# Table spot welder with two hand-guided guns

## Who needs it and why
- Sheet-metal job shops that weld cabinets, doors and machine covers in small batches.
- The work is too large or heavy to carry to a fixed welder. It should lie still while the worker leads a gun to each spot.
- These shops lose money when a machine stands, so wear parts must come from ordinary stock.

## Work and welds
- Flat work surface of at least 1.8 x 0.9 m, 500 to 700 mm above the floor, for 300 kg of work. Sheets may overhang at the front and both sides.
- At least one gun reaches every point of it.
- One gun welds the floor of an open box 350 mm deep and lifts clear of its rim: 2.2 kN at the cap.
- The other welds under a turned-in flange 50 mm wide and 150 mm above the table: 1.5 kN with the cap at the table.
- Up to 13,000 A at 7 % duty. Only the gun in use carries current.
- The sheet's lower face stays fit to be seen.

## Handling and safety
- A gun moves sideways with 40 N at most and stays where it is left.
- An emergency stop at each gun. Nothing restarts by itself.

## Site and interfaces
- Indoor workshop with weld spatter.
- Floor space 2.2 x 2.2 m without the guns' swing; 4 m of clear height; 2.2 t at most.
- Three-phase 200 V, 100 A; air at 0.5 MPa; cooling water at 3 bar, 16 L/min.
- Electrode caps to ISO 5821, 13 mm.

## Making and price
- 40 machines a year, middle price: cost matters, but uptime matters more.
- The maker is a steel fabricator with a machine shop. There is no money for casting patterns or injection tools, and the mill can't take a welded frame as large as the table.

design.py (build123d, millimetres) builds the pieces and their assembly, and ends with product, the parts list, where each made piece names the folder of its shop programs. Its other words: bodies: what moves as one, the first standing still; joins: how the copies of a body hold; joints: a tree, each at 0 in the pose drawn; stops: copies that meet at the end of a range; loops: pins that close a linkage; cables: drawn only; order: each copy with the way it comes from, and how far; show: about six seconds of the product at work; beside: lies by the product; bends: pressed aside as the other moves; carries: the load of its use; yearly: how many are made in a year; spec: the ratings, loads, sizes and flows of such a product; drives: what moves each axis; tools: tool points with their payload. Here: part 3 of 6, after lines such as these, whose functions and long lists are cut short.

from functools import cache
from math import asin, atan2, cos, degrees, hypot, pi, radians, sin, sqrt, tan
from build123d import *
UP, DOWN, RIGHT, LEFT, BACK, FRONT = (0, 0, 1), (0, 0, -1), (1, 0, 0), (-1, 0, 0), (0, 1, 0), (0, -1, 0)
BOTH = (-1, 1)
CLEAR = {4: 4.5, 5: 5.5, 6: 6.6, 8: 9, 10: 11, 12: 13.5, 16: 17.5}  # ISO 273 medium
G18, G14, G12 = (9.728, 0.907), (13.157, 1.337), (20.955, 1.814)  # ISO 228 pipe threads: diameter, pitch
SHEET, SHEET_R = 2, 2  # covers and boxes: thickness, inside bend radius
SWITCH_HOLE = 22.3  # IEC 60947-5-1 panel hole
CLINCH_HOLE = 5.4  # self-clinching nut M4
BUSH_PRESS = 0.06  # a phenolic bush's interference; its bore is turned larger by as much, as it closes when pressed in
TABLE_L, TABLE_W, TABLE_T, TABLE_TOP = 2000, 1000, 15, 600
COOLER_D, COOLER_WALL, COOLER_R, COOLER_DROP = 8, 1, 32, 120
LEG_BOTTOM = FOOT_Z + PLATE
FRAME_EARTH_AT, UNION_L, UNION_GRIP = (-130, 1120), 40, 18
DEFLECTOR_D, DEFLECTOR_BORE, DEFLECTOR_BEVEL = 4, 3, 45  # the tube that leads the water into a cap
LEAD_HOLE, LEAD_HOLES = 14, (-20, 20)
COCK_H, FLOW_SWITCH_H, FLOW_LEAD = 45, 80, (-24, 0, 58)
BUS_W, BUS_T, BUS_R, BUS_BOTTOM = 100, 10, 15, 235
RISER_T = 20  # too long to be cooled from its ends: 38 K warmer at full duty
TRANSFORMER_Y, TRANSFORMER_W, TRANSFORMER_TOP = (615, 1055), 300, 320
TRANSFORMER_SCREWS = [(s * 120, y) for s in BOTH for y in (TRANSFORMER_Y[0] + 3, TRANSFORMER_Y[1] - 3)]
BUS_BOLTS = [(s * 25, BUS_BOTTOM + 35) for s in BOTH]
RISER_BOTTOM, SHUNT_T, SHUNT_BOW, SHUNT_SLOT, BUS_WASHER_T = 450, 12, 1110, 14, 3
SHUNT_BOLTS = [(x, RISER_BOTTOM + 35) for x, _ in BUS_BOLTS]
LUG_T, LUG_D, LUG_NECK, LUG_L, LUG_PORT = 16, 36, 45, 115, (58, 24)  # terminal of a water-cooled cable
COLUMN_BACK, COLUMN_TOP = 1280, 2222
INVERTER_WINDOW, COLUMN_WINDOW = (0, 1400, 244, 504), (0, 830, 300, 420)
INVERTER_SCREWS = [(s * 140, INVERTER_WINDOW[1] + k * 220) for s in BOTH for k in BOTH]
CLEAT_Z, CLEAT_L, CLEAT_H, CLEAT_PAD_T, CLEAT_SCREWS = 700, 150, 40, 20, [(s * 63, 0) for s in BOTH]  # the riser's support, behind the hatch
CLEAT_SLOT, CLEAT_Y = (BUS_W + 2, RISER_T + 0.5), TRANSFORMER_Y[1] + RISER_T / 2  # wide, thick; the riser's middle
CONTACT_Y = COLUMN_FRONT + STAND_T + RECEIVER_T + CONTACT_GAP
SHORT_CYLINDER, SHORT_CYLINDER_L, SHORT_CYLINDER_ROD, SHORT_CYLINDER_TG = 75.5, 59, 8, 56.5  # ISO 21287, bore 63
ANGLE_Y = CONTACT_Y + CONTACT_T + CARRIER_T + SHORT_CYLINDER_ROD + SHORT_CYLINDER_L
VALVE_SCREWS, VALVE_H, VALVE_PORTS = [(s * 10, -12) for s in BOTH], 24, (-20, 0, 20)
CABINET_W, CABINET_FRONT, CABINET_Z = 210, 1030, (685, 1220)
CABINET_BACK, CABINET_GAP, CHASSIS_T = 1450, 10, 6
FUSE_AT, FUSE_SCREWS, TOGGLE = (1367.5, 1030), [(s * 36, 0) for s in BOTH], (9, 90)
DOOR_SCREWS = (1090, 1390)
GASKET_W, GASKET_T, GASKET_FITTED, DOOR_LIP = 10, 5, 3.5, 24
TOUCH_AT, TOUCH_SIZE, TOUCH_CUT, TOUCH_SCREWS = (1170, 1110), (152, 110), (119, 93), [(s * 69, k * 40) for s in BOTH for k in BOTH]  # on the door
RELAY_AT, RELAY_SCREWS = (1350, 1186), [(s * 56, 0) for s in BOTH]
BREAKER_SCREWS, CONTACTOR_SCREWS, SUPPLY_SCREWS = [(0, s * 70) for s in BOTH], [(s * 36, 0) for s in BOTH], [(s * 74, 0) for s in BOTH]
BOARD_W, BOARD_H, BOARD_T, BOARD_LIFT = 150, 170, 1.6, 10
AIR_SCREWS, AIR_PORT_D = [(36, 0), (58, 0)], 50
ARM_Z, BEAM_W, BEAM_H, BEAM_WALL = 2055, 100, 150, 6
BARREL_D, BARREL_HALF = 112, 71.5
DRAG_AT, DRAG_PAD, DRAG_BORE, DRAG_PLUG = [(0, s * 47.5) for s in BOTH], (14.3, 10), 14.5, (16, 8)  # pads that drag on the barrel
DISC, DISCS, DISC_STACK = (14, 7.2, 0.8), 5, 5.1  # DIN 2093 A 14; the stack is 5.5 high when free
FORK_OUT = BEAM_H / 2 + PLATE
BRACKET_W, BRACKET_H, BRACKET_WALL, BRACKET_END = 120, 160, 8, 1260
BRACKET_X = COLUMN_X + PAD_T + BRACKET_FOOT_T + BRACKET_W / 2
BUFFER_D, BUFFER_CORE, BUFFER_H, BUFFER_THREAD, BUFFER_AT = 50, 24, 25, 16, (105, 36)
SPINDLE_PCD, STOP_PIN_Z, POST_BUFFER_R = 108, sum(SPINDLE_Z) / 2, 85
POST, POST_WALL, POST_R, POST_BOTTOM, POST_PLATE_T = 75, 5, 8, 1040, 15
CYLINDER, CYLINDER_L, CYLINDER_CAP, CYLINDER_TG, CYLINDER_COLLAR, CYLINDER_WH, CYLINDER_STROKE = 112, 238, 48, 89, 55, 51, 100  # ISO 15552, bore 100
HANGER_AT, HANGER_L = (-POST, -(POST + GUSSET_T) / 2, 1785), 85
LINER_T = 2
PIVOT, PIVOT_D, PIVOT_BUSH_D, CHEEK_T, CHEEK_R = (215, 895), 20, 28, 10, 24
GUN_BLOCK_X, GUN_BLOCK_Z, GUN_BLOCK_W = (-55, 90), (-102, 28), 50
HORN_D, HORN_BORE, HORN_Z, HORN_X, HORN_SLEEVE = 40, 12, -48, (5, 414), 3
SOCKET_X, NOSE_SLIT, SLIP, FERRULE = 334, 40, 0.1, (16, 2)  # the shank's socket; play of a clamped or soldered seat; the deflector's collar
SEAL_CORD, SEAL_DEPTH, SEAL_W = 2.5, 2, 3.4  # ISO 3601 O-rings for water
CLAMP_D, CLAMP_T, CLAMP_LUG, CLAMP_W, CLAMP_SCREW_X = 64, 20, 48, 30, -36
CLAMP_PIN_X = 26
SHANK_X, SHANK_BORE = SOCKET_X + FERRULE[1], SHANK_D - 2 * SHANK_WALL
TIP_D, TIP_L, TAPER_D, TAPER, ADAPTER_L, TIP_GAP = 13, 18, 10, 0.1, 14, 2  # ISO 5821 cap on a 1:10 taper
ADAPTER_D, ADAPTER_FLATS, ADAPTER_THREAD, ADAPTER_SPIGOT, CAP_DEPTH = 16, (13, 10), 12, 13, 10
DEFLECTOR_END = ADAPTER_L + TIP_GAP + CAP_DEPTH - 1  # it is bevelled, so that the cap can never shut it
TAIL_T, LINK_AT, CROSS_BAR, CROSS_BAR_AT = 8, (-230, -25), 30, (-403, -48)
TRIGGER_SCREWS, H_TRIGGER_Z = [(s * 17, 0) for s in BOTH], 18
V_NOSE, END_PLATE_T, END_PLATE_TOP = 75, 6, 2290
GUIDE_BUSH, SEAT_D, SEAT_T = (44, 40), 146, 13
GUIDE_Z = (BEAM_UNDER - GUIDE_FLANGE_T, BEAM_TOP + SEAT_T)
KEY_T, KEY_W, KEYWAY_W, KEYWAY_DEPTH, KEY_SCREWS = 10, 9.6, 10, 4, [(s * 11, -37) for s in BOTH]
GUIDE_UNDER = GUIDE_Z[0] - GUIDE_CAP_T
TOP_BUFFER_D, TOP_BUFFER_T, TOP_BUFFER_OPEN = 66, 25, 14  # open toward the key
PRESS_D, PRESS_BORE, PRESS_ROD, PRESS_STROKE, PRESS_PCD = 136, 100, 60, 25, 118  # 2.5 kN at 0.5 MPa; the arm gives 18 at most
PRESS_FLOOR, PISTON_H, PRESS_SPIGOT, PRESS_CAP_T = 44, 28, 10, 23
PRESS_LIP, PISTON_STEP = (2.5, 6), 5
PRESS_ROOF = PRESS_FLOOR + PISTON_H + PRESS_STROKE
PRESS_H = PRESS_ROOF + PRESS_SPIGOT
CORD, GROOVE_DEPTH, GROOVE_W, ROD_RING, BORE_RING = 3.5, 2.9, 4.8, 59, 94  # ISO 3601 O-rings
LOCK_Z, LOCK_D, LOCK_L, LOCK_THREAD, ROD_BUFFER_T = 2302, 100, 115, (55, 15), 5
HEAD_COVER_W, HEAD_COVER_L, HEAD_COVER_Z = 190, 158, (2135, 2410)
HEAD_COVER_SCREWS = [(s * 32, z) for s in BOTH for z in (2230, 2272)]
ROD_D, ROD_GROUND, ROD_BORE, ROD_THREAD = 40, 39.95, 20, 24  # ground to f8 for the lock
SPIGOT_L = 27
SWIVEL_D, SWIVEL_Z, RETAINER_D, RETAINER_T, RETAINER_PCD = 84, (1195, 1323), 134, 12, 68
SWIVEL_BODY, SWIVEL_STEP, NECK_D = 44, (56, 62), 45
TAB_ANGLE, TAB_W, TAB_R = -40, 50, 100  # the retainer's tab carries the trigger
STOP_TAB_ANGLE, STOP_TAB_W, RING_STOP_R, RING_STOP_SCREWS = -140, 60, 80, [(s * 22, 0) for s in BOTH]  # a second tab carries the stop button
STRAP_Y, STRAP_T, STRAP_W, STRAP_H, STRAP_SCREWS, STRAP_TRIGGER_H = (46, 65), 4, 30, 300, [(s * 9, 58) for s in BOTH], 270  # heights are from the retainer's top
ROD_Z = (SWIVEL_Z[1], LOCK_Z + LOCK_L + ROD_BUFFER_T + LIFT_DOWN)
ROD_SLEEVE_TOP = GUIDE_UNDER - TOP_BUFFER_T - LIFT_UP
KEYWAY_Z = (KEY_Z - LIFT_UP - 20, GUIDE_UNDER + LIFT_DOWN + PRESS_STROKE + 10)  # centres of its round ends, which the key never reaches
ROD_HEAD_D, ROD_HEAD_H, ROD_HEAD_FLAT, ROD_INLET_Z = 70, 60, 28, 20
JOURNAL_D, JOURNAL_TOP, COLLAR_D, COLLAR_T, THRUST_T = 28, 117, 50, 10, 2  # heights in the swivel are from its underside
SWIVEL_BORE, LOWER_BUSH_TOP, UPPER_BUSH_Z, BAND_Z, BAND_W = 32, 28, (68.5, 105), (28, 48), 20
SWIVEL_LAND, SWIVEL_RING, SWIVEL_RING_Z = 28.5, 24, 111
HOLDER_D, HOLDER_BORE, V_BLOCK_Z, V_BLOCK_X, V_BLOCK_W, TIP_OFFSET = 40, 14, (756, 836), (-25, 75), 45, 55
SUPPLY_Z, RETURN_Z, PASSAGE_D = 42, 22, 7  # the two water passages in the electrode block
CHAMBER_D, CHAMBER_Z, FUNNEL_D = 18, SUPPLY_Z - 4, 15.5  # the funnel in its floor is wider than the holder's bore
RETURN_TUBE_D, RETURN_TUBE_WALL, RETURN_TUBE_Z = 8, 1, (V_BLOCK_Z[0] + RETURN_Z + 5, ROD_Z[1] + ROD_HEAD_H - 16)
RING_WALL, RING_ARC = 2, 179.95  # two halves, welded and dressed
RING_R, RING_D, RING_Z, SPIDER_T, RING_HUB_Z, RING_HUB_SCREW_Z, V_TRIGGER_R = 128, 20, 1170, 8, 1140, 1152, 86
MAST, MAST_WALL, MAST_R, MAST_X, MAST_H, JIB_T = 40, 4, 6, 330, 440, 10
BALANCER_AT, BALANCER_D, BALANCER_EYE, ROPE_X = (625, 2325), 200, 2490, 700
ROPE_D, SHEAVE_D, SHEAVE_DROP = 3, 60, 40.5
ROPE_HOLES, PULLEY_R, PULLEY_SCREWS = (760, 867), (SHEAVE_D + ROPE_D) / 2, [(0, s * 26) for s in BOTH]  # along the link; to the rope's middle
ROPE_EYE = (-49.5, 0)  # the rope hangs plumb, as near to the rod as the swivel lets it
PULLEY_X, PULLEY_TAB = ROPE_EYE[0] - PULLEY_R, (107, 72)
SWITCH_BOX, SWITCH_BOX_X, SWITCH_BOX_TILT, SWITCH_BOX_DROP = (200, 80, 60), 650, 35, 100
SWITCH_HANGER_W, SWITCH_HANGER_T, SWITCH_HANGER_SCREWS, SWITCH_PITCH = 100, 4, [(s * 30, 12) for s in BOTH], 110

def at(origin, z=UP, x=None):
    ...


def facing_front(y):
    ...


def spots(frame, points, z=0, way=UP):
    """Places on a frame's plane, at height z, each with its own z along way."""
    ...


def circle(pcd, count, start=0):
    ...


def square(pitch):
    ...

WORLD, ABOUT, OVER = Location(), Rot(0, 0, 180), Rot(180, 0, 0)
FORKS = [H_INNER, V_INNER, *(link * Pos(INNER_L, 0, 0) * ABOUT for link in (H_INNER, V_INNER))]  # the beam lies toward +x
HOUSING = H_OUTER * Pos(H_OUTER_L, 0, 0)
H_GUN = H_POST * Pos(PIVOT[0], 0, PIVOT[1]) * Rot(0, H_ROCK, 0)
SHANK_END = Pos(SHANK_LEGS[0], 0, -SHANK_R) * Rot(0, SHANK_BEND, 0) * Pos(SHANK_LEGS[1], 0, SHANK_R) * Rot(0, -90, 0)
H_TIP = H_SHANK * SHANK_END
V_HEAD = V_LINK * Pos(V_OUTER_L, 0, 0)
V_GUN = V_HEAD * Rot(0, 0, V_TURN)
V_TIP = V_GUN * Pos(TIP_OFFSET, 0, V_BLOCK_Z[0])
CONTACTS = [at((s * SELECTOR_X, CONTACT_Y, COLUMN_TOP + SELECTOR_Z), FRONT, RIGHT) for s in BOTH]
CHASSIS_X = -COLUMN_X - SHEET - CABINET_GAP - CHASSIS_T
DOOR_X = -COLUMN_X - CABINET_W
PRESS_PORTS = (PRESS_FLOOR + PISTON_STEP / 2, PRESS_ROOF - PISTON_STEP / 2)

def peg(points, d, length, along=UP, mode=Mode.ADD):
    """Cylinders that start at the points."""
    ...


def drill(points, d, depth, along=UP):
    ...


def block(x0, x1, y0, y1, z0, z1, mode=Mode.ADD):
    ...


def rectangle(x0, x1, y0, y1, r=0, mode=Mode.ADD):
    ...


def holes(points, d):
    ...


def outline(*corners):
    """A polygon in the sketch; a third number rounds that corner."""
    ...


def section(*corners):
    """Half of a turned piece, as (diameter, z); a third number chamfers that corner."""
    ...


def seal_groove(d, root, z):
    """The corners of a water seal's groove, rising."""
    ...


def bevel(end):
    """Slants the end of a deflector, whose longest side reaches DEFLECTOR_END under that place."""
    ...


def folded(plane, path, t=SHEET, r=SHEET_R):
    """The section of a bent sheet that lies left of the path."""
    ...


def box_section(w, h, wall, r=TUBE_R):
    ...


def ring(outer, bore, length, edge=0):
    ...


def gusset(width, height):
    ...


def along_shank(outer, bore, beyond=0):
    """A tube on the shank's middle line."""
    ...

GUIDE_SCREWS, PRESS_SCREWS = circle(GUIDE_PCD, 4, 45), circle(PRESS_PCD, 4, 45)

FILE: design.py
def make_rod_key():
    with BuildPart() as key:
        with BuildSketch():
            half = [(20, -48, 3), (20, -ROD_D / 2 - 3, 3), (KEY_W / 2, -ROD_D / 2 - 3, 3), (KEY_W / 2, KEYWAY_DEPTH - ROD_D / 2 - 0.5)]
            add(outline(*half, *[(-x, y, *r) for x, y, *r in reversed(half)]))
            holes(KEY_SCREWS, CLEAR[6])
        extrude(amount=KEY_T)
    return key.part


def make_top_buffer():
    """The rod's sleeve meets it at the top of the lift."""
    with BuildPart() as buffer:
        with BuildSketch():
            Circle(TOP_BUFFER_D / 2)
            holes([(0, 0)], ROD_D + 1)
            rectangle(-TOP_BUFFER_D, TOP_BUFFER_D, -TOP_BUFFER_D, -TOP_BUFFER_OPEN, mode=Mode.SUBTRACT)
        extrude(amount=TOP_BUFFER_T)
    return buffer.part


def inner_groove(d, z):
    return [(d, z + GROOVE_W / 2), (PRESS_ROD + 2 * GROOVE_DEPTH, z + GROOVE_W / 2), (PRESS_ROD + 2 * GROOVE_DEPTH, z - GROOVE_W / 2), (d, z - GROOVE_W / 2)]


def outer_groove(d, z):
    return [(d, z - GROOVE_W / 2), (PRESS_BORE - 2 * GROOVE_DEPTH, z - GROOVE_W / 2), (PRESS_BORE - 2 * GROOVE_DEPTH, z + GROOVE_W / 2), (d, z + GROOVE_W / 2)]


ROD_RINGS = (PRESS_FLOOR - 7, PRESS_H + 12)
BORE_RINGS = (PRESS_ROOF - PISTON_H / 2, PRESS_ROOF + PRESS_SPIGOT / 2)


def make_press_barrel():
    lip, (low, high) = GUIDE_BUSH[0] - 1, PRESS_LIP
    with BuildPart() as piece:
        revolve(section((PRESS_ROD, 0), (PRESS_D, 0, 1), (PRESS_D, PRESS_H, 1), (PRESS_BORE, PRESS_H, 1), (PRESS_BORE, PRESS_FLOOR), (PRESS_ROD, PRESS_FLOOR, 1), *inner_groove(PRESS_ROD, ROD_RINGS[0]),
                        (PRESS_ROD, high), (lip, high), (lip, low), (PRESS_ROD, low)), Axis.Z)
        drill([(x, y, 0) for x, y in PRESS_SCREWS], CLEAR[8], PRESS_H)
        drill([(-PRESS_D / 2, 0, z) for z in PRESS_PORTS], G18[0], 11, RIGHT)
        drill([(-PRESS_D / 2, 0, z) for z in PRESS_PORTS], 4, (PRESS_D - PRESS_BORE) / 2 + 1, RIGHT)
    return piece.part


def make_press_cap():
    spigot, top = PRESS_BORE - 0.08, PRESS_H + PRESS_CAP_T
    with BuildPart() as cap:
        revolve(section((PRESS_ROD, PRESS_ROOF, 1), (spigot, PRESS_ROOF, 0.8), *outer_groove(spigot, BORE_RINGS[1]), (spigot, PRESS_H), (PRESS_D, PRESS_H), (PRESS_D, top, 1), (PRESS_ROD, top), *inner_groove(PRESS_ROD, ROD_RINGS[1])), Axis.Z)
        drill([(x, y, PRESS_H) for x, y in PRESS_SCREWS], CLEAR[8], PRESS_CAP_T)
        drill([(0, PRESS_PCD / 2, top)], 8, 15, DOWN)
    return cap.part


def make_press_piston():
    """Hollow for the gun's rod. The lock screws onto its top, and is live: the piston insulates it. Its play allows for 30 K of warmth."""
    rod, head, bore, low, seat = PRESS_ROD - 0.25, PRESS_BORE - 0.4, ROD_D + 5, PRESS_ROOF - PISTON_H, LOCK_Z - GUIDE_Z[1]
    (thread, depth), foot = LOCK_THREAD, PRESS_LIP[1] + PRESS_STROKE + 1
    with BuildPart() as piston:
        revolve(section((bore, foot), (rod, foot, 1.5), (rod, low), (80, low), (80, low + PISTON_STEP), (head, low + PISTON_STEP, 1), *outer_groove(head, BORE_RINGS[0]), (head, PRESS_ROOF - PISTON_STEP, 1), (80, PRESS_ROOF - PISTON_STEP), (80, PRESS_ROOF),
                        (rod, PRESS_ROOF), (rod, seat, 1), (thread - 2.4, seat), (thread - 2.4, seat + 3), (thread, seat + 3), (thread, seat + depth, 1.2), (bore, seat + depth)), Axis.Z)
    return piston.part


def make_rod_buffer():
    return ring(ROD_HEAD_D, ROD_D + 4, ROD_BUFFER_T)


def make_head_cover():
    x1, y, (z0, z1), bend = V_NOSE + END_PLATE_T + SHEET, HEAD_COVER_W / 2, HEAD_COVER_Z, SHEET + SHEET_R
    x0 = x1 - HEAD_COVER_L
    with BuildPart() as cover:
        extrude(folded(Plane.XY.offset(z0), [(x0, -y), (x1, -y), (x1, y), (x0, y)]), z1 - z0 - bend)
        extrude(folded(Plane.XZ, [(x1, z0), (x1, z1), (x0, z1)]), y - bend, both=True)
        drill([(0, 0, z1)], LOCK_D + 10, SHEET, DOWN)
        block(x0, 0, -LOCK_D / 2 - 5, LOCK_D / 2 + 5, z1 - SHEET, z1, Mode.SUBTRACT)
        drill([(x1, u, z) for u, z in HEAD_COVER_SCREWS], CLEAR[6], SHEET, LEFT)
    return cover.part


def make_mast():
    with BuildPart() as tube:
        extrude(box_section(MAST, MAST, MAST_WALL, MAST_R), MAST_H)
    return tube.part


def make_mast_gusset():
    return gusset(80, 205)


def make_jib():
    x0, x1, z = MAST_X + MAST / 2, BALANCER_AT[0] + 22, BALANCER_EYE
    with BuildPart() as jib:
        with BuildSketch():
            add(outline((x0, z - 20), (x1, z - 20, 15), (x1, z + 20, 15), (x0, z + 70)))
            holes([(BALANCER_AT[0], z)], 10)
        extrude(amount=JIB_T / 2, both=True)
    return jib.part


def make_switch_hanger():
    y, reach, tilt = BEAM_W / 2 - SWITCH_HANGER_T, SWITCH_BOX[2], radians(SWITCH_BOX_TILT)
    knee = SWITCH_HANGER_T * tan((radians(90) - tilt) / 2)
    with BuildPart() as hanger:
        extrude(folded(Plane.YZ, [(-10, -SWITCH_HANGER_T), (y, -SWITCH_HANGER_T), (y, -SWITCH_BOX_DROP), (y + (reach - knee) * cos(tilt), -SWITCH_BOX_DROP - (reach - knee) * sin(tilt))], SWITCH_HANGER_T, SWITCH_HANGER_T), SWITCH_HANGER_W / 2, both=True)
        drill([(x, u, 0) for x, u in SWITCH_HANGER_SCREWS], CLEAR[6], SWITCH_HANGER_T, DOWN)
    return hanger.part


def make_switch_box():
    """Its face lies on z = 0."""
    x, y, depth, bend = SWITCH_BOX[0] / 2, SWITCH_BOX[1] / 2, SWITCH_BOX[2], SHEET + SHEET_R
    with BuildPart() as box:
        extrude(folded(Plane.XZ, [(x, -depth), (x, 0), (-x, 0), (-x, -depth)]), y - bend, both=True)
        extrude(folded(Plane.YZ, [(y, -depth), (y, 0), (-y, 0), (-y, -depth)]), x - bend, both=True)
        drill([(s * SWITCH_PITCH / 2, 0, 0) for s in BOTH], SWITCH_HOLE, SHEET, DOWN)
        drill([(u, 0, 14 - depth) for u in (-x, x - SHEET)], CLEAR[4], SHEET, RIGHT)
        drill([(u, y, 14 - depth) for u in LEAD_HOLES], LEAD_HOLE, SHEET, FRONT)  # for its two cables
    return box.part


def make_switch_box_lid():
    x, y = SWITCH_BOX[0] / 2 - SHEET, SWITCH_BOX[1] / 2 - SHEET - 0.5
    with BuildPart() as lid:
        extrude(folded(Plane.XZ, [(-x, 22), (-x, 0), (x, 0), (x, 22)]), y, both=True)
        drill([(u, 0, 14) for u in (-x, x - SHEET)], CLINCH_HOLE, SHEET, RIGHT)
    return lid.part


# ---------------------------------------------------------------- V rod and gun
# Their copper is aged chromium copper C18200, yield 380 MPa


def make_gun_rod():
    with BuildPart() as rod:
        peg([(0, 0, ROD_Z[0])], ROD_GROUND, ROD_Z[1] - ROD_Z[0])
        drill([(0, 0, ROD_Z[0])], ROD_BORE, ROD_Z[1] - ROD_Z[0])
        for z, along in zip(ROD_Z, (UP, DOWN)):
            drill([(0, 0, z)], ROD_THREAD, SPIGOT_L + 6, along)
        with BuildSketch(Plane.XZ.offset(ROD_D / 2 - KEYWAY_DEPTH)):
            with Locations((0, sum(KEYWAY_Z) / 2)):
                SlotCenterToCenter(KEYWAY_Z[1] - KEYWAY_Z[0], KEYWAY_W, rotation=90)
        extrude(amount=KEYWAY_DEPTH, mode=Mode.SUBTRACT)
    return rod.part


def make_rod_sleeve():
    """It stands on the swivel's neck."""
    return ring(NECK_D, ROD_D, ROD_SLEEVE_TOP - ROD_Z[0])


def make_return_tube():
    """The water goes down round it and comes back inside it. It hangs in the rod's head, and the electrode block turns on its foot."""
    return ring(RETURN_TUBE_D, RETURN_TUBE_D - 2 * RETURN_TUBE_WALL, RETURN_TUBE_Z[1] - RETURN_TUBE_Z[0])


def threaded_end(z, toward=-1):
    """The M24 x 1.5 spigot on a shoulder at z, from its end to its relief."""
    return [(ROD_THREAD, z + toward * SPIGOT_L, 1.2), (ROD_THREAD, z + toward * 3), (ROD_THREAD - 2.4, z + toward * 3), (ROD_THREAD - 2.4, z)]


def rod_head_blank():
    with BuildPart() as blank:
        revolve(section((0, -SPIGOT_L), *threaded_end(0), (ROD_HEAD_D, 0, 1), (ROD_HEAD_D, ROD_HEAD_H, 1), (0, ROD_HEAD_H)), Axis.Z)
    return blank.part


def make_rod_head():
    """A wall parts the inlet at the side from the outlet on top; the return tube is soldered into it."""
    with BuildPart() as head:
        add(rod_head_blank())
        drill([(0, 0, -SPIGOT_L)], HOLDER_BORE, SPIGOT_L + ROD_INLET_Z + 3)
        with Locations((0, 0, ROD_INLET_Z + 3)):
            Cone(HOLDER_BORE / 2, 0, 0.3 * HOLDER_BORE, align=(Align.CENTER, Align.CENTER, Align.MIN), mode=Mode.SUBTRACT)
        drill([(0, 0, ROD_HEAD_H)], RETURN_TUBE_D + SLIP, ROD_HEAD_H, DOWN)
        block(-ROD_HEAD_D, ROD_HEAD_D, ROD_HEAD_FLAT, ROD_HEAD_D, 0, ROD_HEAD_H, Mode.SUBTRACT)
        drill([(0, ROD_HEAD_FLAT, ROD_HEAD_H / 2)], 12, 19, FRONT)
        drill([(0, 0, ROD_HEAD_H)], G14[0], 13, DOWN)
        drill([(-ROD_HEAD_D / 2, 0, ROD_INLET_Z)], G14[0], 14, RIGHT)
        drill([(-ROD_HEAD_D / 2, 0, ROD_INLET_Z)], 6, ROD_HEAD_D / 2 - HOLDER_BORE / 2 + 1, RIGHT)
    return head.part


RETAINER_SCREWS, THRUST_Z = circle(RETAINER_PCD, 4, 45), COLLAR_T + 0.1


def make_swivel_housing():
    """Two insulating bushes take the weld force and its 138 N m; the current passes only by the two contact bands between them."""
    h, (step_d, step_z), recess, floor = SWIVEL_Z[1] - SWIVEL_Z[0], SWIVEL_STEP, THRUST_Z + THRUST_T, JOURNAL_TOP + 2
    with BuildPart() as housing:
        revolve(section((COLLAR_D + 0.5, 0), (SWIVEL_D, 0, 0.5), (SWIVEL_D, SWIVEL_BODY, 3), (step_d, SWIVEL_BODY), (step_d, step_z, 2), (NECK_D, step_z), (NECK_D, h), *threaded_end(h, 1)[::-1], (HOLDER_BORE, h + SPIGOT_L),
                        (HOLDER_BORE, floor), (SWIVEL_LAND, floor), (SWIVEL_LAND, UPPER_BUSH_Z[1], 0.8), (SWIVEL_BORE, UPPER_BUSH_Z[1]), (SWIVEL_BORE, recess, 0.8), (COLLAR_D + 0.5, recess)), Axis.Z)
        drill([(x, y, 0) for x, y in RETAINER_SCREWS], 6, 16)
    return housing.part


def make_thrust_bush():
    seat, bore = SWIVEL_BORE + BUSH_PRESS, JOURNAL_D + 0.06 + BUSH_PRESS
    with BuildPart() as bush:
        revolve(section((bore, THRUST_Z, 0.8), (COLLAR_D, THRUST_Z), (COLLAR_D, THRUST_Z + THRUST_T), (seat, THRUST_Z + THRUST_T), (seat, LOWER_BUSH_TOP, 0.3), (bore, LOWER_BUSH_TOP)), Axis.Z)
    return bush.part


def make_swivel_bush():
    return ring(SWIVEL_BORE + BUSH_PRESS, JOURNAL_D + 0.06 + BUSH_PRESS, UPPER_BUSH_Z[1] - UPPER_BUSH_Z[0], 0.3)


def make_retainer():
    """The gun hangs and turns on it. It insulates the balancer's rope from the live rod."""
    with BuildPart() as plate:
        with BuildSketch() as shape:
            Circle(RETAINER_D / 2)
            for angle, w in ((TAB_ANGLE, TAB_W), (STOP_TAB_ANGLE, STOP_TAB_W)):
                with Locations(Rot(0, 0, angle)):
                    rectangle(0, TAB_R, -w / 2, w / 2)
            fillet(shape.vertices().filter_by(lambda corner: corner.Y < -1), 6)
            holes([(0, 0)], HOLDER_D + 0.5)
            holes(RETAINER_SCREWS, CLEAR[6])
            holes([ROPE_EYE], 5)
            holes(STRAP_SCREWS, 4)
            with Locations(Rot(0, 0, TAB_ANGLE)):
                holes([(V_TRIGGER_R, u) for u, _ in TRIGGER_SCREWS], 4)
            with Locations(Rot(0, 0, STOP_TAB_ANGLE)):
                holes([(RING_STOP_R, u) for u, _ in RING_STOP_SCREWS], 4)
        extrude(amount=RETAINER_T)
    return plate.part


def make_trigger_strap():
    """It holds the second trigger further from the first than one hand spans."""
    near, far = STRAP_Y
    with BuildPart() as strap:
        extrude(folded(Plane.YZ, [(near, STRAP_H), (near, 0), (far, 0)], STRAP_T, STRAP_T), STRAP_W / 2, both=True)
        drill([(x, y, 0) for x, y in STRAP_SCREWS], CLEAR[4], STRAP_T)
        drill([(0, near, STRAP_TRIGGER_H + u) for u, _ in TRIGGER_SCREWS], 4, STRAP_T, BACK)
    return strap.part


def make_gun_holder():
    """Its journal and the swivel's bore are silver-plated for the contact bands."""
    z0, z1, journal = V_BLOCK_Z[1], SWIVEL_Z[0], JOURNAL_D - 0.06
    with BuildPart() as holder:
        revolve(section((HOLDER_BORE, z0 - SPIGOT_L), *threaded_end(z0), (HOLDER_D, z0, 1), (HOLDER_D, z1), (COLLAR_D, z1), (COLLAR_D, z1 + COLLAR_T, 0.5), (journal, z1 + COLLAR_T),
                        *seal_groove(journal, SWIVEL_LAND - 2 * SEAL_DEPTH, z1 + SWIVEL_RING_Z), (journal, z1 + JOURNAL_TOP, 1.5), (HOLDER_BORE, z1 + JOURNAL_TOP)), Axis.Z)
    return holder.part


def make_electrode_block():
    """The upper passage feeds the deflector; the lower one leads from round it to the return tube, whose foot a funnel centres as the block is screwed on."""
    (x0, x1), h = V_BLOCK_X, V_BLOCK_Z[1] - V_BLOCK_Z[0]
    with BuildPart() as piece:
        block(x0, x1, -V_BLOCK_W / 2, V_BLOCK_W / 2, 0, h)
        drill([(0, 0, h)], ROD_THREAD, SPIGOT_L + 6, DOWN)
        drill([(0, 0, h)], CHAMBER_D, h - CHAMBER_Z, DOWN)
        with Locations((0, 0, CHAMBER_Z)):
            Cone(0, FUNNEL_D / 2, FUNNEL_D / 2, align=(Align.CENTER, Align.CENTER, Align.MAX), mode=Mode.SUBTRACT)
        drill([(0, 0, h)], RETURN_TUBE_D + SLIP, h - RETURN_Z + 4, DOWN)
        drill([(CLAMP_PIN_X, 0, h)], 6, 12, DOWN)
        drill([(x1, 0, z) for z in (SUPPLY_Z, RETURN_Z)], PASSAGE_D, x1, LEFT)
        drill([(x1, 0, z) for z in (SUPPLY_Z, RETURN_Z)], G18[0], 11, LEFT)
        drill([(TIP_OFFSET, 0, 0)], ADAPTER_THREAD, ADAPTER_SPIGOT + 4)
        drill([(TIP_OFFSET, 0, 0)], PASSAGE_D + 1, RETURN_Z + 4)
        drill([(TIP_OFFSET, 0, 0)], DEFLECTOR_D + SLIP, SUPPLY_Z)
    return piece.part


def make_block_deflector():
    with BuildPart() as tube:
        peg([(0, 0, -DEFLECTOR_END)], DEFLECTOR_D, DEFLECTOR_END + SUPPLY_Z - 3)
        drill([(0, 0, -DEFLECTOR_END)], DEFLECTOR_BORE, DEFLECTOR_END + SUPPLY_Z)
        bevel(WORLD)
    return tube.part


def make_ring_hub():
    step, top = RING_Z - SPIDER_T / 2 - RING_HUB_Z, RING_Z + SPIDER_T / 2 - RING_HUB_Z
    with BuildPart() as hub:
        revolve(section((HOLDER_D + 0.1, 0, 0.5), (60, 0, 1.5), (60, step), (50, step), (50, top, 0.5), (HOLDER_D + 0.1, top, 0.5)), Axis.Z)
        for along in (LEFT, BACK):
            drill([(0, 0, RING_HUB_SCREW_Z - RING_HUB_Z)], 8, 30, along)
    return hub.part


def make_spider():
    with BuildPart() as spider:
        with BuildSketch():
            with PolarLocations(RING_R / 2, 3):
                Rectangle(RING_R, 22)
            Circle(38)
            Circle(RING_R - RING_D / 2, mode=Mode.INTERSECT)
            holes([(0, 0)], 50.4)
        extrude(amount=SPIDER_T / 2, both=True)
    return spider.part


def make_ring_handle():
    with BuildPart() as hoop:
        with BuildSketch(Plane.XZ):
            with Locations((RING_R, 0)):
                Circle(RING_D / 2)
                Circle(RING_D / 2 - RING_WALL, mode=Mode.SUBTRACT)
        revolve(axis=Axis.Z, revolution_arc=RING_ARC)
    return hoop.part


# ---------------------------------------------------------------- bought parts


def socket(z, af, depth):
    with BuildSketch(Plane.XY.offset(z)) as key:
        RegularPolygon(af / 2, 6, major_radius=False)
    extrude(key.sketch, -depth, mode=Mode.SUBTRACT)


def hexagon(z, af, height):
    with BuildSketch(Plane.XY.offset(z)) as flats:
        RegularPolygon(af / 2, 6, major_radius=False)
    extrude(flats.sketch, height)


@cache
def cap_screw(d, length):
    """ISO 4762"""
    head, key = {3: (5.5, 2.5), 4: (7, 3), 5: (8.5, 4), 6: (10, 5), 8: (13, 6), 10: (16, 8), 12: (18, 10), 16: (24, 14)}[d]
    with BuildPart() as screw:
        revolve(section((0, -length), (d, -length, 0.5), (d, 0), (head, 0), (head, d, 0.09 * d), (0, d)), Axis.Z)
        socket(d, key, 0.55 * d)
    return screw.part


@cache
def button_screw(d, length):
    """ISO 7380"""
    head, high, key = {4: (7.6, 2.2, 2.5), 5: (9.5, 2.75, 3), 6: (10.5, 3.3, 4)}[d]
    with BuildPart() as screw:
        revolve(section((0, -length), (d, -length, 0.5), (d, 0), (head, 0), (head, 0.15 * high), (0.8 * head, 0.7 * high), (1.25 * key, high), (0, high)), Axis.Z)
        socket(high, key, 0.6 * high)
    return screw.part


ACROSS_FLATS = {6: 10, 8: 13, 10: 16, 12: 18, 16: 24, 20: 30}


@cache
def hex_bolt(d, length):
    """ISO 4017"""
    with BuildPart() as bolt:
        revolve(section((0, -length), (d, -length, 0.5), (d, 0), (0, 0)), Axis.Z)
        hexagon(0, ACROSS_FLATS[d], {8: 5.3, 10: 6.4, 12: 7.5, 16: 10}[d])
    return bolt.part


@cache
def nut(d, height, collar=0):
    with BuildPart() as piece:
        hexagon(0, ACROSS_FLATS[d], height)
        if collar:
            peg([(0, 0, height)], 0.9 * ACROSS_FLATS[d], collar)
        drill([(0, 0, 0)], d, height + collar)
    return piece.part


@cache
def set_screw(d, length):
    with BuildPart() as screw:
        revolve(section((0, -length), (d, -length, 0.6), (d, 0), (0, 0)), Axis.Z)
        socket(0, d / 2, 0.4 * length)
    return screw.part


@cache
def dowel(d, length):
    with BuildPart() as pin:
        revolve(section((0, 0), (d, 0, 0.1 * d), (d, length, 0.1 * d), (0, length)), Axis.Z)
    return pin.part


@cache
def o_ring(bore, cord):
    with BuildPart() as piece:
        Torus((bore + cord) / 2, cord / 2)
    return piece.part


@cache
def slotted_nut(d, outer, height):
    with BuildPart() as piece:
        revolve(section((d, 0), (outer, 0, 0.5), (outer, height, 2), (d, height)), Axis.Z)
        with PolarLocations(outer / 2, 4):
            Box(5, 6, 3 * height, mode=Mode.SUBTRACT)
    return piece.part


@cache
def lip_seal(d, outer, width):
    """Its air side lies on z = 0."""
    with BuildPart() as seal:
        revolve(section((d + 3, 0), (outer, 0, 0.6), (outer, width, 0.6), (outer - 5, width), (outer - 5, 0.3 * width), (d + 6, 0.3 * width), (d + 6, 0.95 * width), (d + 3, 0.95 * width), (d, 0.72 * width), (d + 3, 0.3 * width)), Axis.Z)
    return seal.part


def raceway(size, z):
    return size["D"] - 15 + 2 * z * tan(radians(size["angle"]))


def bearing_cup(size):
    """Its back lies on z = 0."""
    with BuildPart() as cup:
        revolve(section((raceway(size, 0), 0), (size["D"], 0, 1.5), (size["D"], size["C"]), (raceway(size, size["C"]), size["C"])), Axis.Z)
    return cup.part


def bearing_cone(size):
    """The inner ring with its rollers; its back lies on z = T."""
    d, top, roller, long = size["d"], size["T"], 8.6, 12
    low, middle = top - size["B"], size["C"] / 2 + 0.5
    pitch = raceway(size, middle) - roller / cos(radians(size["angle"])) - 0.06
    with BuildPart() as cone:
        revolve(section((d, low), (raceway(size, low) - 16.5, low), (raceway(size, top - 3.5) - 16.5, top - 3.5), (d + 20, top - 3.5), (d + 20, top), (d, top, 1.2)), Axis.Z)
        with Locations(*[Rot(0, 0, 360 * k / size["rollers"]) * Pos(pitch / 2, 0, middle) * Rot(0, size["angle"], 0) for k in range(size["rollers"])]):
            Cylinder(roller / 2, long)
    return cone.part


def levelling_foot():
    with BuildPart() as foot:
        revolve(section((0, 0), (80, 0), (80, 8), (34, 16), (20, 16), (20, 90, 1.5), (0, 90)), Axis.Z)
        hexagon(16, 24, 8)
    return foot.part


def stop_bolt(core, thread):
    with BuildPart() as bolt:
        revolve(section((0, thread), (thread, thread, 0.8), (thread, 0), (core, 0), (core, -BUFFER_H, 1), (0, -BUFFER_H)), Axis.Z)
        socket(6 - BUFFER_H, 10, 6)
    return bolt.part


def disc_stack():
    (outer, bore, t), pitch = DISC, DISC_STACK / DISCS
    with BuildPart() as stack:
        for k in range(DISCS):
            foot, crown, land = (bore, outer, 0.6) if k % 2 else (outer, bore, -0.6)
            low, high = k * pitch, (k + 1) * pitch
            revolve(section((foot, low), (foot + land, low), (crown, high - t), (crown, high), (crown - land, high), (foot, low + t)), Axis.Z)
    return stack.part


def cable_gland(thread, cable):
    with BuildPart() as gland:
        peg([(0, 0, 0)], thread, 11, DOWN)
        hexagon(0, thread + 6, 6)
        revolve(section((0, 6), (thread + 4, 6), (thread + 4, thread, 4), (0, thread)), Axis.Z)
        drill([(0, 0, -11)], cable, thread + 11)
    return gland.part


def grommet(hole, bore, wall):
    """Push-in grommet with a tapered lip. The wall lies between z = 0 and -wall."""
    with BuildPart() as piece:
        revolve(section((bore, -wall - 2.5), (hole - 1, -wall - 2.5), (hole + 1.6, -wall - 0.5), (hole + 1.6, -wall), (hole, -wall), (hole, 0), (hole + 5, 0), (hole + 5, 2, 0.8), (bore, 2)), Axis.Z)
    return piece.part


def hanger_liner():
    with BuildPart() as liner:
        extrude(box_section(POST - 2 * POST_WALL, POST - 2 * POST_WALL, LINER_T, POST_R - POST_WALL), HANGER_L)
    return liner.part

def clinch_nut():
    with BuildPart() as piece:
        revolve(section((4, -0.9), (CLINCH_HOLE, -0.9), (CLINCH_HOLE, 0), (7.9, 0), (7.9, 2), (4, 2)), Axis.Z)
    return piece.part


def clinch_stud():
    with BuildPart() as piece:
        revolve(section((0, 0), (6, 0), (6, 12, 0.6), (0, 12)), Axis.Z)
    return piece.part


def gland_nut(thread):
    with BuildPart() as piece:
        hexagon(0, thread + 6, 5)
        drill([(0, 0, 0)], thread, 5)
    return piece.part


TRANSFORMER_PORTS = {"primary": (90, 170), "in": (-90, 200), "out": (-90, 270), "thermostat": (90, 270)}


def transformer():
    (y0, y1), x = TRANSFORMER_Y, TRANSFORMER_W / 2
    with BuildPart() as unit:
        block(-x, x, y0 + 20, y1 - 20, LEG_BOTTOM, TRANSFORMER_TOP)
        fillet(unit.edges().filter_by(Axis.Y).group_by(Axis.Z)[-1], 15)
        block(-x, x, y0 - 12, y1 + 12, LEG_BOTTOM, LEG_BOTTOM + 10)
        block(-BUS_W / 2, BUS_W / 2, y0, y1, BUS_BOTTOM, BUS_BOTTOM + 80)  # the two output pads
        for name, (u, z) in TRANSFORMER_PORTS.items():
            peg([(u, y1 - 20, z)], 36 if name == "primary" else 14, 20, BACK)
        drill([(u, y, LEG_BOTTOM) for u, y in TRANSFORMER_SCREWS], CLEAR[12], 10)
        drill([(u, y0, z) for u, z in BUS_BOLTS], 12, 26, BACK)
        drill([(u, y1, z) for u, z in BUS_BOLTS], 12, 26, FRONT)
    return unit.part


def shunt():
    """Its bow takes the riser's growth of 1.2, and its slots the tolerance of the welded pedestal and column."""
    low, high = TRANSFORMER_Y[1] + SHUNT_T, TRANSFORMER_Y[1] + RISER_T + SHUNT_T
    path = [(low, BUS_BOTTOM), (low, BUS_BOTTOM + 90), (SHUNT_BOW, BUS_BOTTOM + 115), (SHUNT_BOW, RISER_BOTTOM - 45), (high, RISER_BOTTOM - 15), (high, RISER_BOTTOM + 70)]
    with BuildPart() as unit:
        extrude(folded(Plane.YZ, path, SHUNT_T, SHUNT_T), BUS_W / 2, both=True)
        with BuildSketch(Plane.XZ.offset(-low)):
            with Locations(*BUS_BOLTS):
                SlotCenterToCenter(SHUNT_SLOT, CLEAR[12], rotation=90)
        extrude(amount=SHUNT_T, mode=Mode.SUBTRACT)
        drill([(x, high, z) for x, z in SHUNT_BOLTS], CLEAR[12], SHUNT_T, FRONT)
    return unit.part


INVERTER_PORTS = {"mains": -80, "primary": 80, "earth": -50, "control": -30, "in": 10, "out": 35}
INVERTER_UNDER, INVERTER_Y = INVERTER_WINDOW[1] - 250, 1170


def inverter():
    z0, z1 = INVERTER_UNDER, 2 * INVERTER_WINDOW[1] - INVERTER_UNDER
    with BuildPart() as unit:
        block(-120, 120, 1100, COLUMN_BACK, z0, z1)
        fillet(unit.edges().filter_by(Axis.Y), 6)
        block(-155, 155, COLUMN_BACK, COLUMN_BACK + 4, z0 - 15, z1 + 15)
        drill([(x, COLUMN_BACK, z) for x, z in INVERTER_SCREWS], CLEAR[8], 4, BACK)
        for name, x in INVERTER_PORTS.items():
            drill([(x, INVERTER_Y, z0)], 36 if name in ("mains", "primary") else 12, 6)
    return unit.part


def breaker():
    with BuildPart() as unit:
        block(-52, 52, -82, 82, 0, 8)
        block(-52, 52, -60, 60, 8, 68)
        block(-24, 24, -28, 28, 68, 72)
        block(-7, 7, TOGGLE[0] - 7, TOGGLE[0] + 7, 72, TOGGLE[1])
        drill(BREAKER_SCREWS, CLEAR[4], 8)
    return unit.part


def breaker_handle():
    """The door's outside lies on z = 0; the shaft couples to the breaker when the door is on."""
    with BuildPart() as unit:
        revolve(section((0, -12), (22, -12), (22, 0), (56, 0), (56, 10, 2), (0, 10)), Axis.Z)
        peg([(0, 0, 0)], 8, CHASSIS_X - DOOR_X - TOGGLE[1], DOWN)
        with BuildSketch(Plane.XY.offset(10)):
            RectangleRounded(16, 64, 6)
        extrude(amount=20)
    return unit.part


def fuse_block():
    with BuildPart() as unit:
        block(-42, 42, -18, 18, 0, 8)
        block(-30, 30, -18, 18, 8, 28)
        drill(FUSE_SCREWS, CLEAR[4], 8)
    return unit.part


def contactor():
    with BuildPart() as unit:
        block(-44, 44, -55, 55, 0, 8)
        block(-29, 29, -55, 55, 8, 85)
        block(-24, 24, -30, 30, 85, 115)
        drill(CONTACTOR_SCREWS, CLEAR[4], 8)
    return unit.part


def power_supply():
    with BuildPart() as unit:
        block(-80, 80, -48, 48, 0, 8)
        block(-66, 66, -48, 48, 8, 36)
        drill(SUPPLY_SCREWS, CLEAR[4], 8)
    return unit.part


def safety_relay():
    with BuildPart() as unit:
        block(-62, 62, -11.5, 11.5, 0, 8)
        block(-49, 49, -11.5, 11.5, 8, 80)
        block(-35, 35, -11.5, 11.5, 80, 115)
        drill(RELAY_SCREWS, CLEAR[4], 8)
    return unit.part


def touch_panel():
    """The door's outside lies on z = 0."""
    with BuildPart() as unit:
        with BuildSketch():
            RectangleRounded(*TOUCH_SIZE, 5)
            holes(TOUCH_SCREWS, CLEAR[4])
        extrude(amount=4)
        block(-48, 48, -28, 28, 3, 4, Mode.SUBTRACT)
        with BuildSketch():
            RectangleRounded(TOUCH_CUT[0] - 1, TOUCH_CUT[1] - 1, 2)
        extrude(amount=-32)
    return unit.part


def door_gasket():
    with BuildPart() as gasket:
        with BuildSketch(Plane.YZ.offset(SHEET)):
            rectangle(CABINET_FRONT, CABINET_BACK, *CABINET_Z)
            rectangle(CABINET_FRONT + GASKET_W, CABINET_BACK - GASKET_W, CABINET_Z[0] + GASKET_W, CABINET_Z[1] - GASKET_W, mode=Mode.SUBTRACT)
        extrude(amount=GASKET_T)
    return gasket.part


def standoff():
    with BuildPart() as piece:
        hexagon(0, 5.5, BOARD_LIFT)
        peg([(0, 0, 0)], 3, 5, DOWN)
        drill([(0, 0, BOARD_LIFT)], 3, 7, DOWN)
    return piece.part


def switch_bezel(height):
    revolve(section((0, -16), (22, -16), (22, 0), (30, 0), (30, height, 1.5), (0, height)), Axis.Z)


def selector_switch():
    with BuildPart() as head:
        switch_bezel(9)
        with BuildSketch(Plane.XY.offset(9)):
            RectangleRounded(8, 27, 3, rotation=-30)
        extrude(amount=16)
    return head.part


def push_button():
    with BuildPart() as head:
        switch_bezel(10)
        peg([(0, 0, 10)], 22, 5)
    return head.part


def stop_button():
    with BuildPart() as head:
        switch_bezel(10)
        revolve(section((0, 10), (18, 10), (18, 18), (40, 18), (40, 26), (28, 31), (0, 31)), Axis.Z)
    return head.part


def ring_stop():
    with BuildPart() as unit:
        block(-28, 28, -17, 17, 0, 4)
        block(-17, 17, -17, 17, 4, 38)
        revolve(section((0, 38), (16, 38), (16, 45), (30, 45), (30, 52), (22, 56), (0, 56)), Axis.Z)
        drill(RING_STOP_SCREWS, CLEAR[4], 4)
    return unit.part


def contact_block():
    """With the ring nut that holds the switch in its panel."""
    with BuildPart() as piece:
        peg([(0, 0, 0)], 29, 15, DOWN)
        block(-15, 15, -18, 18, -42, -15)
        drill([(0, 0, 0)], 22, 15, DOWN)
    return piece.part


def trigger():
    with BuildPart() as unit:
        block(-22, 22, -11, 11, 0, 4)
        block(-12, 12, -11, 11, 4, 20)
        peg([(0, 0, 20)], 14, 4)
        drill(TRIGGER_SCREWS, CLEAR[4], 4)
    return unit.part


def foot_switch():
    with BuildPart() as unit:
        extrude(folded(Plane.XZ, [(95, 0), (95, 100), (70, 130), (-70, 130), (-95, 100), (-95, 0)], 3, 10), 85, both=True)
        block(-95, 95, -85, 85, 0, 4)
        block(-92, 92, 82, 85, 4, 100)
        extrude(Plane.YZ * outline((-60, 4), (82, 4), (82, 50, 5), (-60, 26, 5)), 45, both=True)
    return unit.part


def solenoid_valve():
    with BuildPart() as valve:
        block(-33, 33, -17.5, 17.5, 0, VALVE_H)
        block(33, 85, -12, 12, 0, 28)
        peg([(x, 4, VALVE_H) for x in VALVE_PORTS], 14, 10)
        peg([(65, 0, 28)], 12, 6)
        drill(VALVE_SCREWS, CLEAR[4], VALVE_H)
    return valve.part


def air_foot():
    block(-21, 68, -12, 12, 0, 4)
    drill(AIR_SCREWS, CLEAR[6], 4)


def regulator():
    """Its knob points along +z, its gauge looks toward -x."""
    with BuildPart() as unit:
        air_foot()
        block(-21, 21, -21, 21, 4, 80)
        revolve(section((0, 80), (38, 80), (30, 105), (30, 118), (36, 118), (36, 155, 3), (0, 155)), Axis.Z)
        peg([(-21, 0, 55)], 42, 24, LEFT)
    return unit.part


def air_service_unit():
    """Lubricator, and filter-regulator with gauge and pressure switch; the bowls hang toward -y."""
    with BuildPart() as unit:
        air_foot()
        block(-24, 24, -26, 26, 4, 160)
        peg([(0, -26, 55), (0, -26, 122)], 44, 85, FRONT)
        peg([(0, -111, 55), (0, -111, 122)], 14, 14, FRONT)
        peg([(0, 26, 122)], 40, 55, BACK)
        peg([(0, 26, 55)], 18, 28, BACK)
        peg([(-24, 0, 122)], 50, 24, LEFT)
        peg([(0, 0, 160)], 18, 14)
    return unit.part


def hose_barb(thread, af, bore, length):
    with BuildPart() as barb:
        peg([(0, 0, 0)], thread, length, DOWN)
        hexagon(0, af, 6)
        revolve(section((0, 6), (bore + 2, 6), (bore + 2, 14), (bore + 3.5, 14), (bore + 1.5, 24), (0, 24)), Axis.Z)
        drill([(0, 0, -length)], bore, length + 24)
    return barb.part


def push_in_fitting(thread, length, af, body, top, tube):
    with BuildPart() as fitting:
        peg([(0, 0, 0)], thread, length, DOWN)
        hexagon(0, af, 5.5)
        revolve(section((0, 5.5), (body, 5.5), (body, top - 3, 0.6), (tube + 2, top - 3), (tube + 2, top - 2), (tube + 4, top - 2), (tube + 4, top), (0, top)), Axis.Z)
        drill([(0, 0, -length)], 0.75 * tube, length + top)
        drill([(0, 0, 3)], tube + 0.2, top)
    return fitting.part


def tube_union():
    """The copper tube's end lies on z = 0."""
    with BuildPart() as union:
        revolve(section((10.2, UNION_GRIP - UNION_L), (17, UNION_GRIP - UNION_L, 1), (17, UNION_GRIP, 1), (COOLER_D, UNION_GRIP), (COOLER_D, 0), (6, 0), (6, -2), (10.2, -2)), Axis.Z)
    return union.part


def inline_body(height):
    """G1/4, male below and female on top."""
    peg([(0, 0, 0)], G14[0], 8, DOWN)
    hexagon(0, 19, 10)
    peg([(0, 0, 10)], 21, height - 10)
    drill([(0, 0, -8)], 8, height + 8)
    drill([(0, 0, height)], G14[0], 11, DOWN)


def stop_cock():
    with BuildPart() as unit:
        inline_body(COCK_H)
        peg([(8, 0, 22)], 12, 10, RIGHT)
        block(18, 24, -4, 4, 16, 44)
    return unit.part


def flow_switch():
    with BuildPart() as unit:
        inline_body(FLOW_SWITCH_H)
        peg([(8, 0, 30)], 14, 19, RIGHT)
        block(FLOW_LEAD[0], -8, -8, 8, 40, 68)
    return unit.part


def cable_terminal():
    """It bears on z = 0; the hose is clamped over its ribs."""
    with BuildPart() as lug:
        block(-20, LUG_NECK, -LUG_D / 2 + 2, LUG_D / 2 - 2, 0, LUG_T)
        peg([(LUG_NECK, 0, LUG_T / 2)], LUG_D, LUG_L - LUG_NECK, RIGHT)
        peg([(x, 0, LUG_T / 2) for x in (LUG_L - 34, LUG_L - 16)], LUG_D + 6, 10, RIGHT)
        peg([(LUG_PORT[0], -LUG_PORT[1], LUG_T / 2)], 12, 2 * LUG_PORT[1], BACK)  # water ports, one of them plugged
        drill([(0, 0, 0)], CLEAR[12], LUG_T)
    return lug.part


def electrode_cap():
    with BuildPart() as cap:
        revolve(section((TAPER_D, 0), (TIP_D, 0), (TIP_D, 3 - TIP_L), (6, -TIP_L), (0, -TIP_L), (0, -CAP_DEPTH), (TAPER_D - TAPER * CAP_DEPTH, -CAP_DEPTH)), Axis.Z)
    return cap.part


def shank_deflector():
    """It is pushed through the shank from behind, and its ferrule is trapped between the shank and the socket's floor."""
    collar, thick = FERRULE
    with BuildPart() as tube:
        add(along_shank(DEFLECTOR_D, DEFLECTOR_BORE, DEFLECTOR_END))
        bevel(SHANK_END)
        peg([(0, 0, 0)], collar, thick, LEFT)
        peg([(0, 0, 0)], SHANK_BORE - 2 * SLIP, 5, RIGHT)
        drill([(5, 0, 0)], DEFLECTOR_BORE, 5 + thick, LEFT)
    return tube.part


def short_cylinder_body():
    """Its rear face lies on z = 0."""
    with BuildPart() as body:
        with BuildSketch():
            RectangleRounded(SHORT_CYLINDER, SHORT_CYLINDER, 6)
            holes(square(SHORT_CYLINDER_TG), 8)
        extrude(amount=SHORT_CYLINDER_L)
        drill([(0, 0, 14)], 63, 26)
        drill([(0, 0, 14)], 16.1, SHORT_CYLINDER_L)
        peg([(0, SHORT_CYLINDER / 2, z) for z in (9, SHORT_CYLINDER_L - 9)], 12, 8, BACK)
    return body.part


def short_cylinder_rod():
    with BuildPart() as rod:
        peg([(0, 0, 14)], 62.9, 16)
        peg([(0, 0, 14)], 16, SHORT_CYLINDER_L + SHORT_CYLINDER_ROD - 14)
        drill([(0, 0, SHORT_CYLINDER_L + SHORT_CYLINDER_ROD)], 10, 18, DOWN)
    return rod.part


def cylinder_body():
    """Its front face lies on z = 0, its ports look toward +y; the rear one holds a breather."""
    with BuildPart() as body:
        with BuildSketch(Plane.XY, Plane.XY.offset(CYLINDER_CAP - CYLINDER_L)):
            RectangleRounded(CYLINDER, CYLINDER, 11)
        extrude(amount=-CYLINDER_CAP)
        with BuildSketch(Plane.XY.offset(-CYLINDER_CAP)):
            RectangleRounded(CYLINDER - 3, CYLINDER - 3, 13)
        extrude(amount=2 * CYLINDER_CAP - CYLINDER_L)
        peg([(0, 0, 0)], CYLINDER_COLLAR, 38)
        drill([(0, 0, -CYLINDER_CAP)], 100, CYLINDER_L - 2 * CYLINDER_CAP, DOWN)
        drill([(0, 0, -CYLINDER_CAP)], 25.1, CYLINDER_CAP + 38)
        drill(square(CYLINDER_TG), 10, 18, DOWN)
        drill([(0, CYLINDER / 2, -CYLINDER_CAP / 2)], G12[0], 14, FRONT)
        peg([(0, CYLINDER / 2, CYLINDER_CAP / 2 - CYLINDER_L)], 22, 16, BACK)
    return body.part


def cylinder_rod():
    with BuildPart() as rod:
        peg([(0, 0, CYLINDER_CAP - CYLINDER_L)], 99.9, CYLINDER_L - 2 * CYLINDER_CAP - CYLINDER_STROKE)
        peg([(0, 0, CYLINDER_WH)], 25, CYLINDER_L + CYLINDER_WH - CYLINDER_CAP, DOWN)
        peg([(0, 0, CYLINDER_WH)], 20, 40)
    return rod.part


def soft_start_valve():
    """Its tube enters from +x; the needle's knob is on top."""
    with BuildPart() as valve:
        peg([(0, 0, 0)], G12[0], 11, DOWN)
        hexagon(0, 24, 7)
        revolve(section((0, 7), (26, 7), (26, 36, 2), (8, 36), (8, 42), (14, 42), (14, 50, 1), (0, 50)), Axis.Z)
        peg([(0, 0, 21)], 15, 32, RIGHT)
    return valve.part


def rod_lock_body():
    thread, depth = LOCK_THREAD
    with BuildPart() as body:
        revolve(section((thread, 0), (LOCK_D, 0, 1), (LOCK_D, LOCK_L, 3), (ROD_D + 2, LOCK_L), (ROD_D + 2, LOCK_L - 15), (62, LOCK_L - 15), (62, 35), (ROD_D + 2, 35), (ROD_D + 2, depth + 3), (thread, depth + 3)), Axis.Z)
        block(-10, 10, LOCK_D / 2 - 3, PRESS_PCD / 2 + 9, 0, 12)
        drill([(0, PRESS_PCD / 2, 0)], 8.2, 12)
        peg([(3 - LOCK_D / 2, 0, 60)], 14, 13, LEFT)
    return body.part


def rod_lock_collet():
    """Its slit straddles the keyway."""
    with BuildPart() as collet:
        add(ring(62, ROD_GROUND, LOCK_L - 50))
        block(-KEYWAY_W / 2 - 3, KEYWAY_W / 2 + 3, -LOCK_D, 0, 0, LOCK_L, Mode.SUBTRACT)
    return collet.part


def contact_band():
    """Its rims lie in the bore; its louvres are drawn as they stand before the journal bends them back."""
    crown, strip = JOURNAL_D - 0.4, 1
    with BuildPart() as band:
        revolve(section((SWIVEL_BORE, 0), (SWIVEL_BORE, 3), (crown + strip, BAND_W / 2 - 1), (crown + strip, BAND_W / 2 + 1), (SWIVEL_BORE, BAND_W - 3), (SWIVEL_BORE, BAND_W), (SWIVEL_BORE - strip, BAND_W),
                        (SWIVEL_BORE - strip, BAND_W - 3), (crown, BAND_W / 2 + 1), (crown, BAND_W / 2 - 1), (SWIVEL_BORE - strip, 3), (SWIVEL_BORE - strip, 0)), Axis.Z)
        with Locations((0, 0, BAND_W / 2)), PolarLocations(SWIVEL_BORE / 2, 18):
            Box(8, 0.8, BAND_W - 5, mode=Mode.SUBTRACT)
    return band.part


def balancer():
    eye, outlet = BALANCER_EYE - BALANCER_AT[1], ROPE_X - BALANCER_AT[0]
    with BuildPart() as unit:
        peg([(0, -42, 0)], BALANCER_D, 84, BACK)
        fillet(unit.edges().filter_by(GeomType.CIRCLE), 20)
        peg([(0, -48, 0)], 70, 96, BACK)
        extrude(Plane.XZ * outline((0, 0), (outlet - 40, -118, 8), (outlet + 24, -118, 8), (outlet + 24, 0)), 26, both=True)
        extrude(Plane.XZ.offset(-JIB_T / 2) * outline((-30, 80), (30, 80), (16, eye + 16, 10), (-16, eye + 16, 10)), -8)
        drill([(0, 0, eye)], CLEAR[10], 20, BACK)
    return unit.part


def rope_pulley():
    with BuildPart() as unit:
        block(-22, 22, -34, 34, -4, 0)
        block(-25, 25, -7, 7, -4, 0, Mode.SUBTRACT)
        for s in BOTH:
            extrude(Plane.XZ.offset(s * 8.5) * outline((-20, -4), (-20, -56, 18), (20, -56, 18), (20, -4)), 1.5, both=True)
        peg([(0, -7, -SHEAVE_DROP)], SHEAVE_D, 14, BACK)
        drill([(x, y, -4) for x, y in PULLEY_SCREWS], CLEAR[6], 4)
    return unit.part


# ---------------------------------------------------------------- where the copies stand

ENDS = (WORLD, OVER)  # the upper and the lower end of a hub
TURNS = (WORLD, ABOUT)
TABLE_FACE, COLUMN_REAR, RISER_BACK = facing_front(-TABLE_W / 2), facing_front(COLUMN_BACK), facing_front(TRANSFORMER_Y[1] + RISER_T)
CLEATS = [at((0, CLEAT_Y, CLEAT_Z), side, RIGHT) for side in (BACK, FRONT)]  # before and behind the riser
BRACKETS = [at((s * BRACKET_X, BRACKET_END, ARM_Z), FRONT, (s, 0, 0)) for s in BOTH]
SHORT_CYLINDERS = [place * Pos(0, 0, CONTACT_Y - ANGLE_Y) for place in CONTACTS]
BUMPERS = [fork * at((0, s * BEAM_W / 2, 0), (0, s, 0), RIGHT) for fork in FORKS[2:] for s in BOTH]
DRAGS = [place for fork in FORKS for place in spots(fork, DRAG_AT, BARREL_HALF)]
SKIRT_Y = POST / 2 + CHEEK_T
GUN_SIDE, TAIL_Y = H_GUN * facing_front(0), GUN_BLOCK_W / 2 + TAIL_T
TIPS = (H_TIP, V_TIP)
CLAMPS = [H_GUN * at((HORN_X[1] - CLAMP_T - 1, 0, HORN_Z), RIGHT, UP), V_GUN * Pos(0, 0, V_BLOCK_Z[1])]
BUFFERS, SWIVEL_STOP = [fork * Pos(BUFFER_AT[0], s * BUFFER_AT[1], -FORK_OUT) for fork in FORKS[:2] for s in BOTH], HOUSING * Pos(-POST_BUFFER_R, 0, -BEAM_H / 2)
PULLEY = V_HEAD * Pos(PULLEY_X, 0, GUIDE_UNDER)
DOOR_FIXINGS = [at((DOOR_X + 14, y, z), out) * Pos(0, 0, SHEET) for z, out in zip(CABINET_Z, (DOWN, UP)) for y in DOOR_SCREWS]
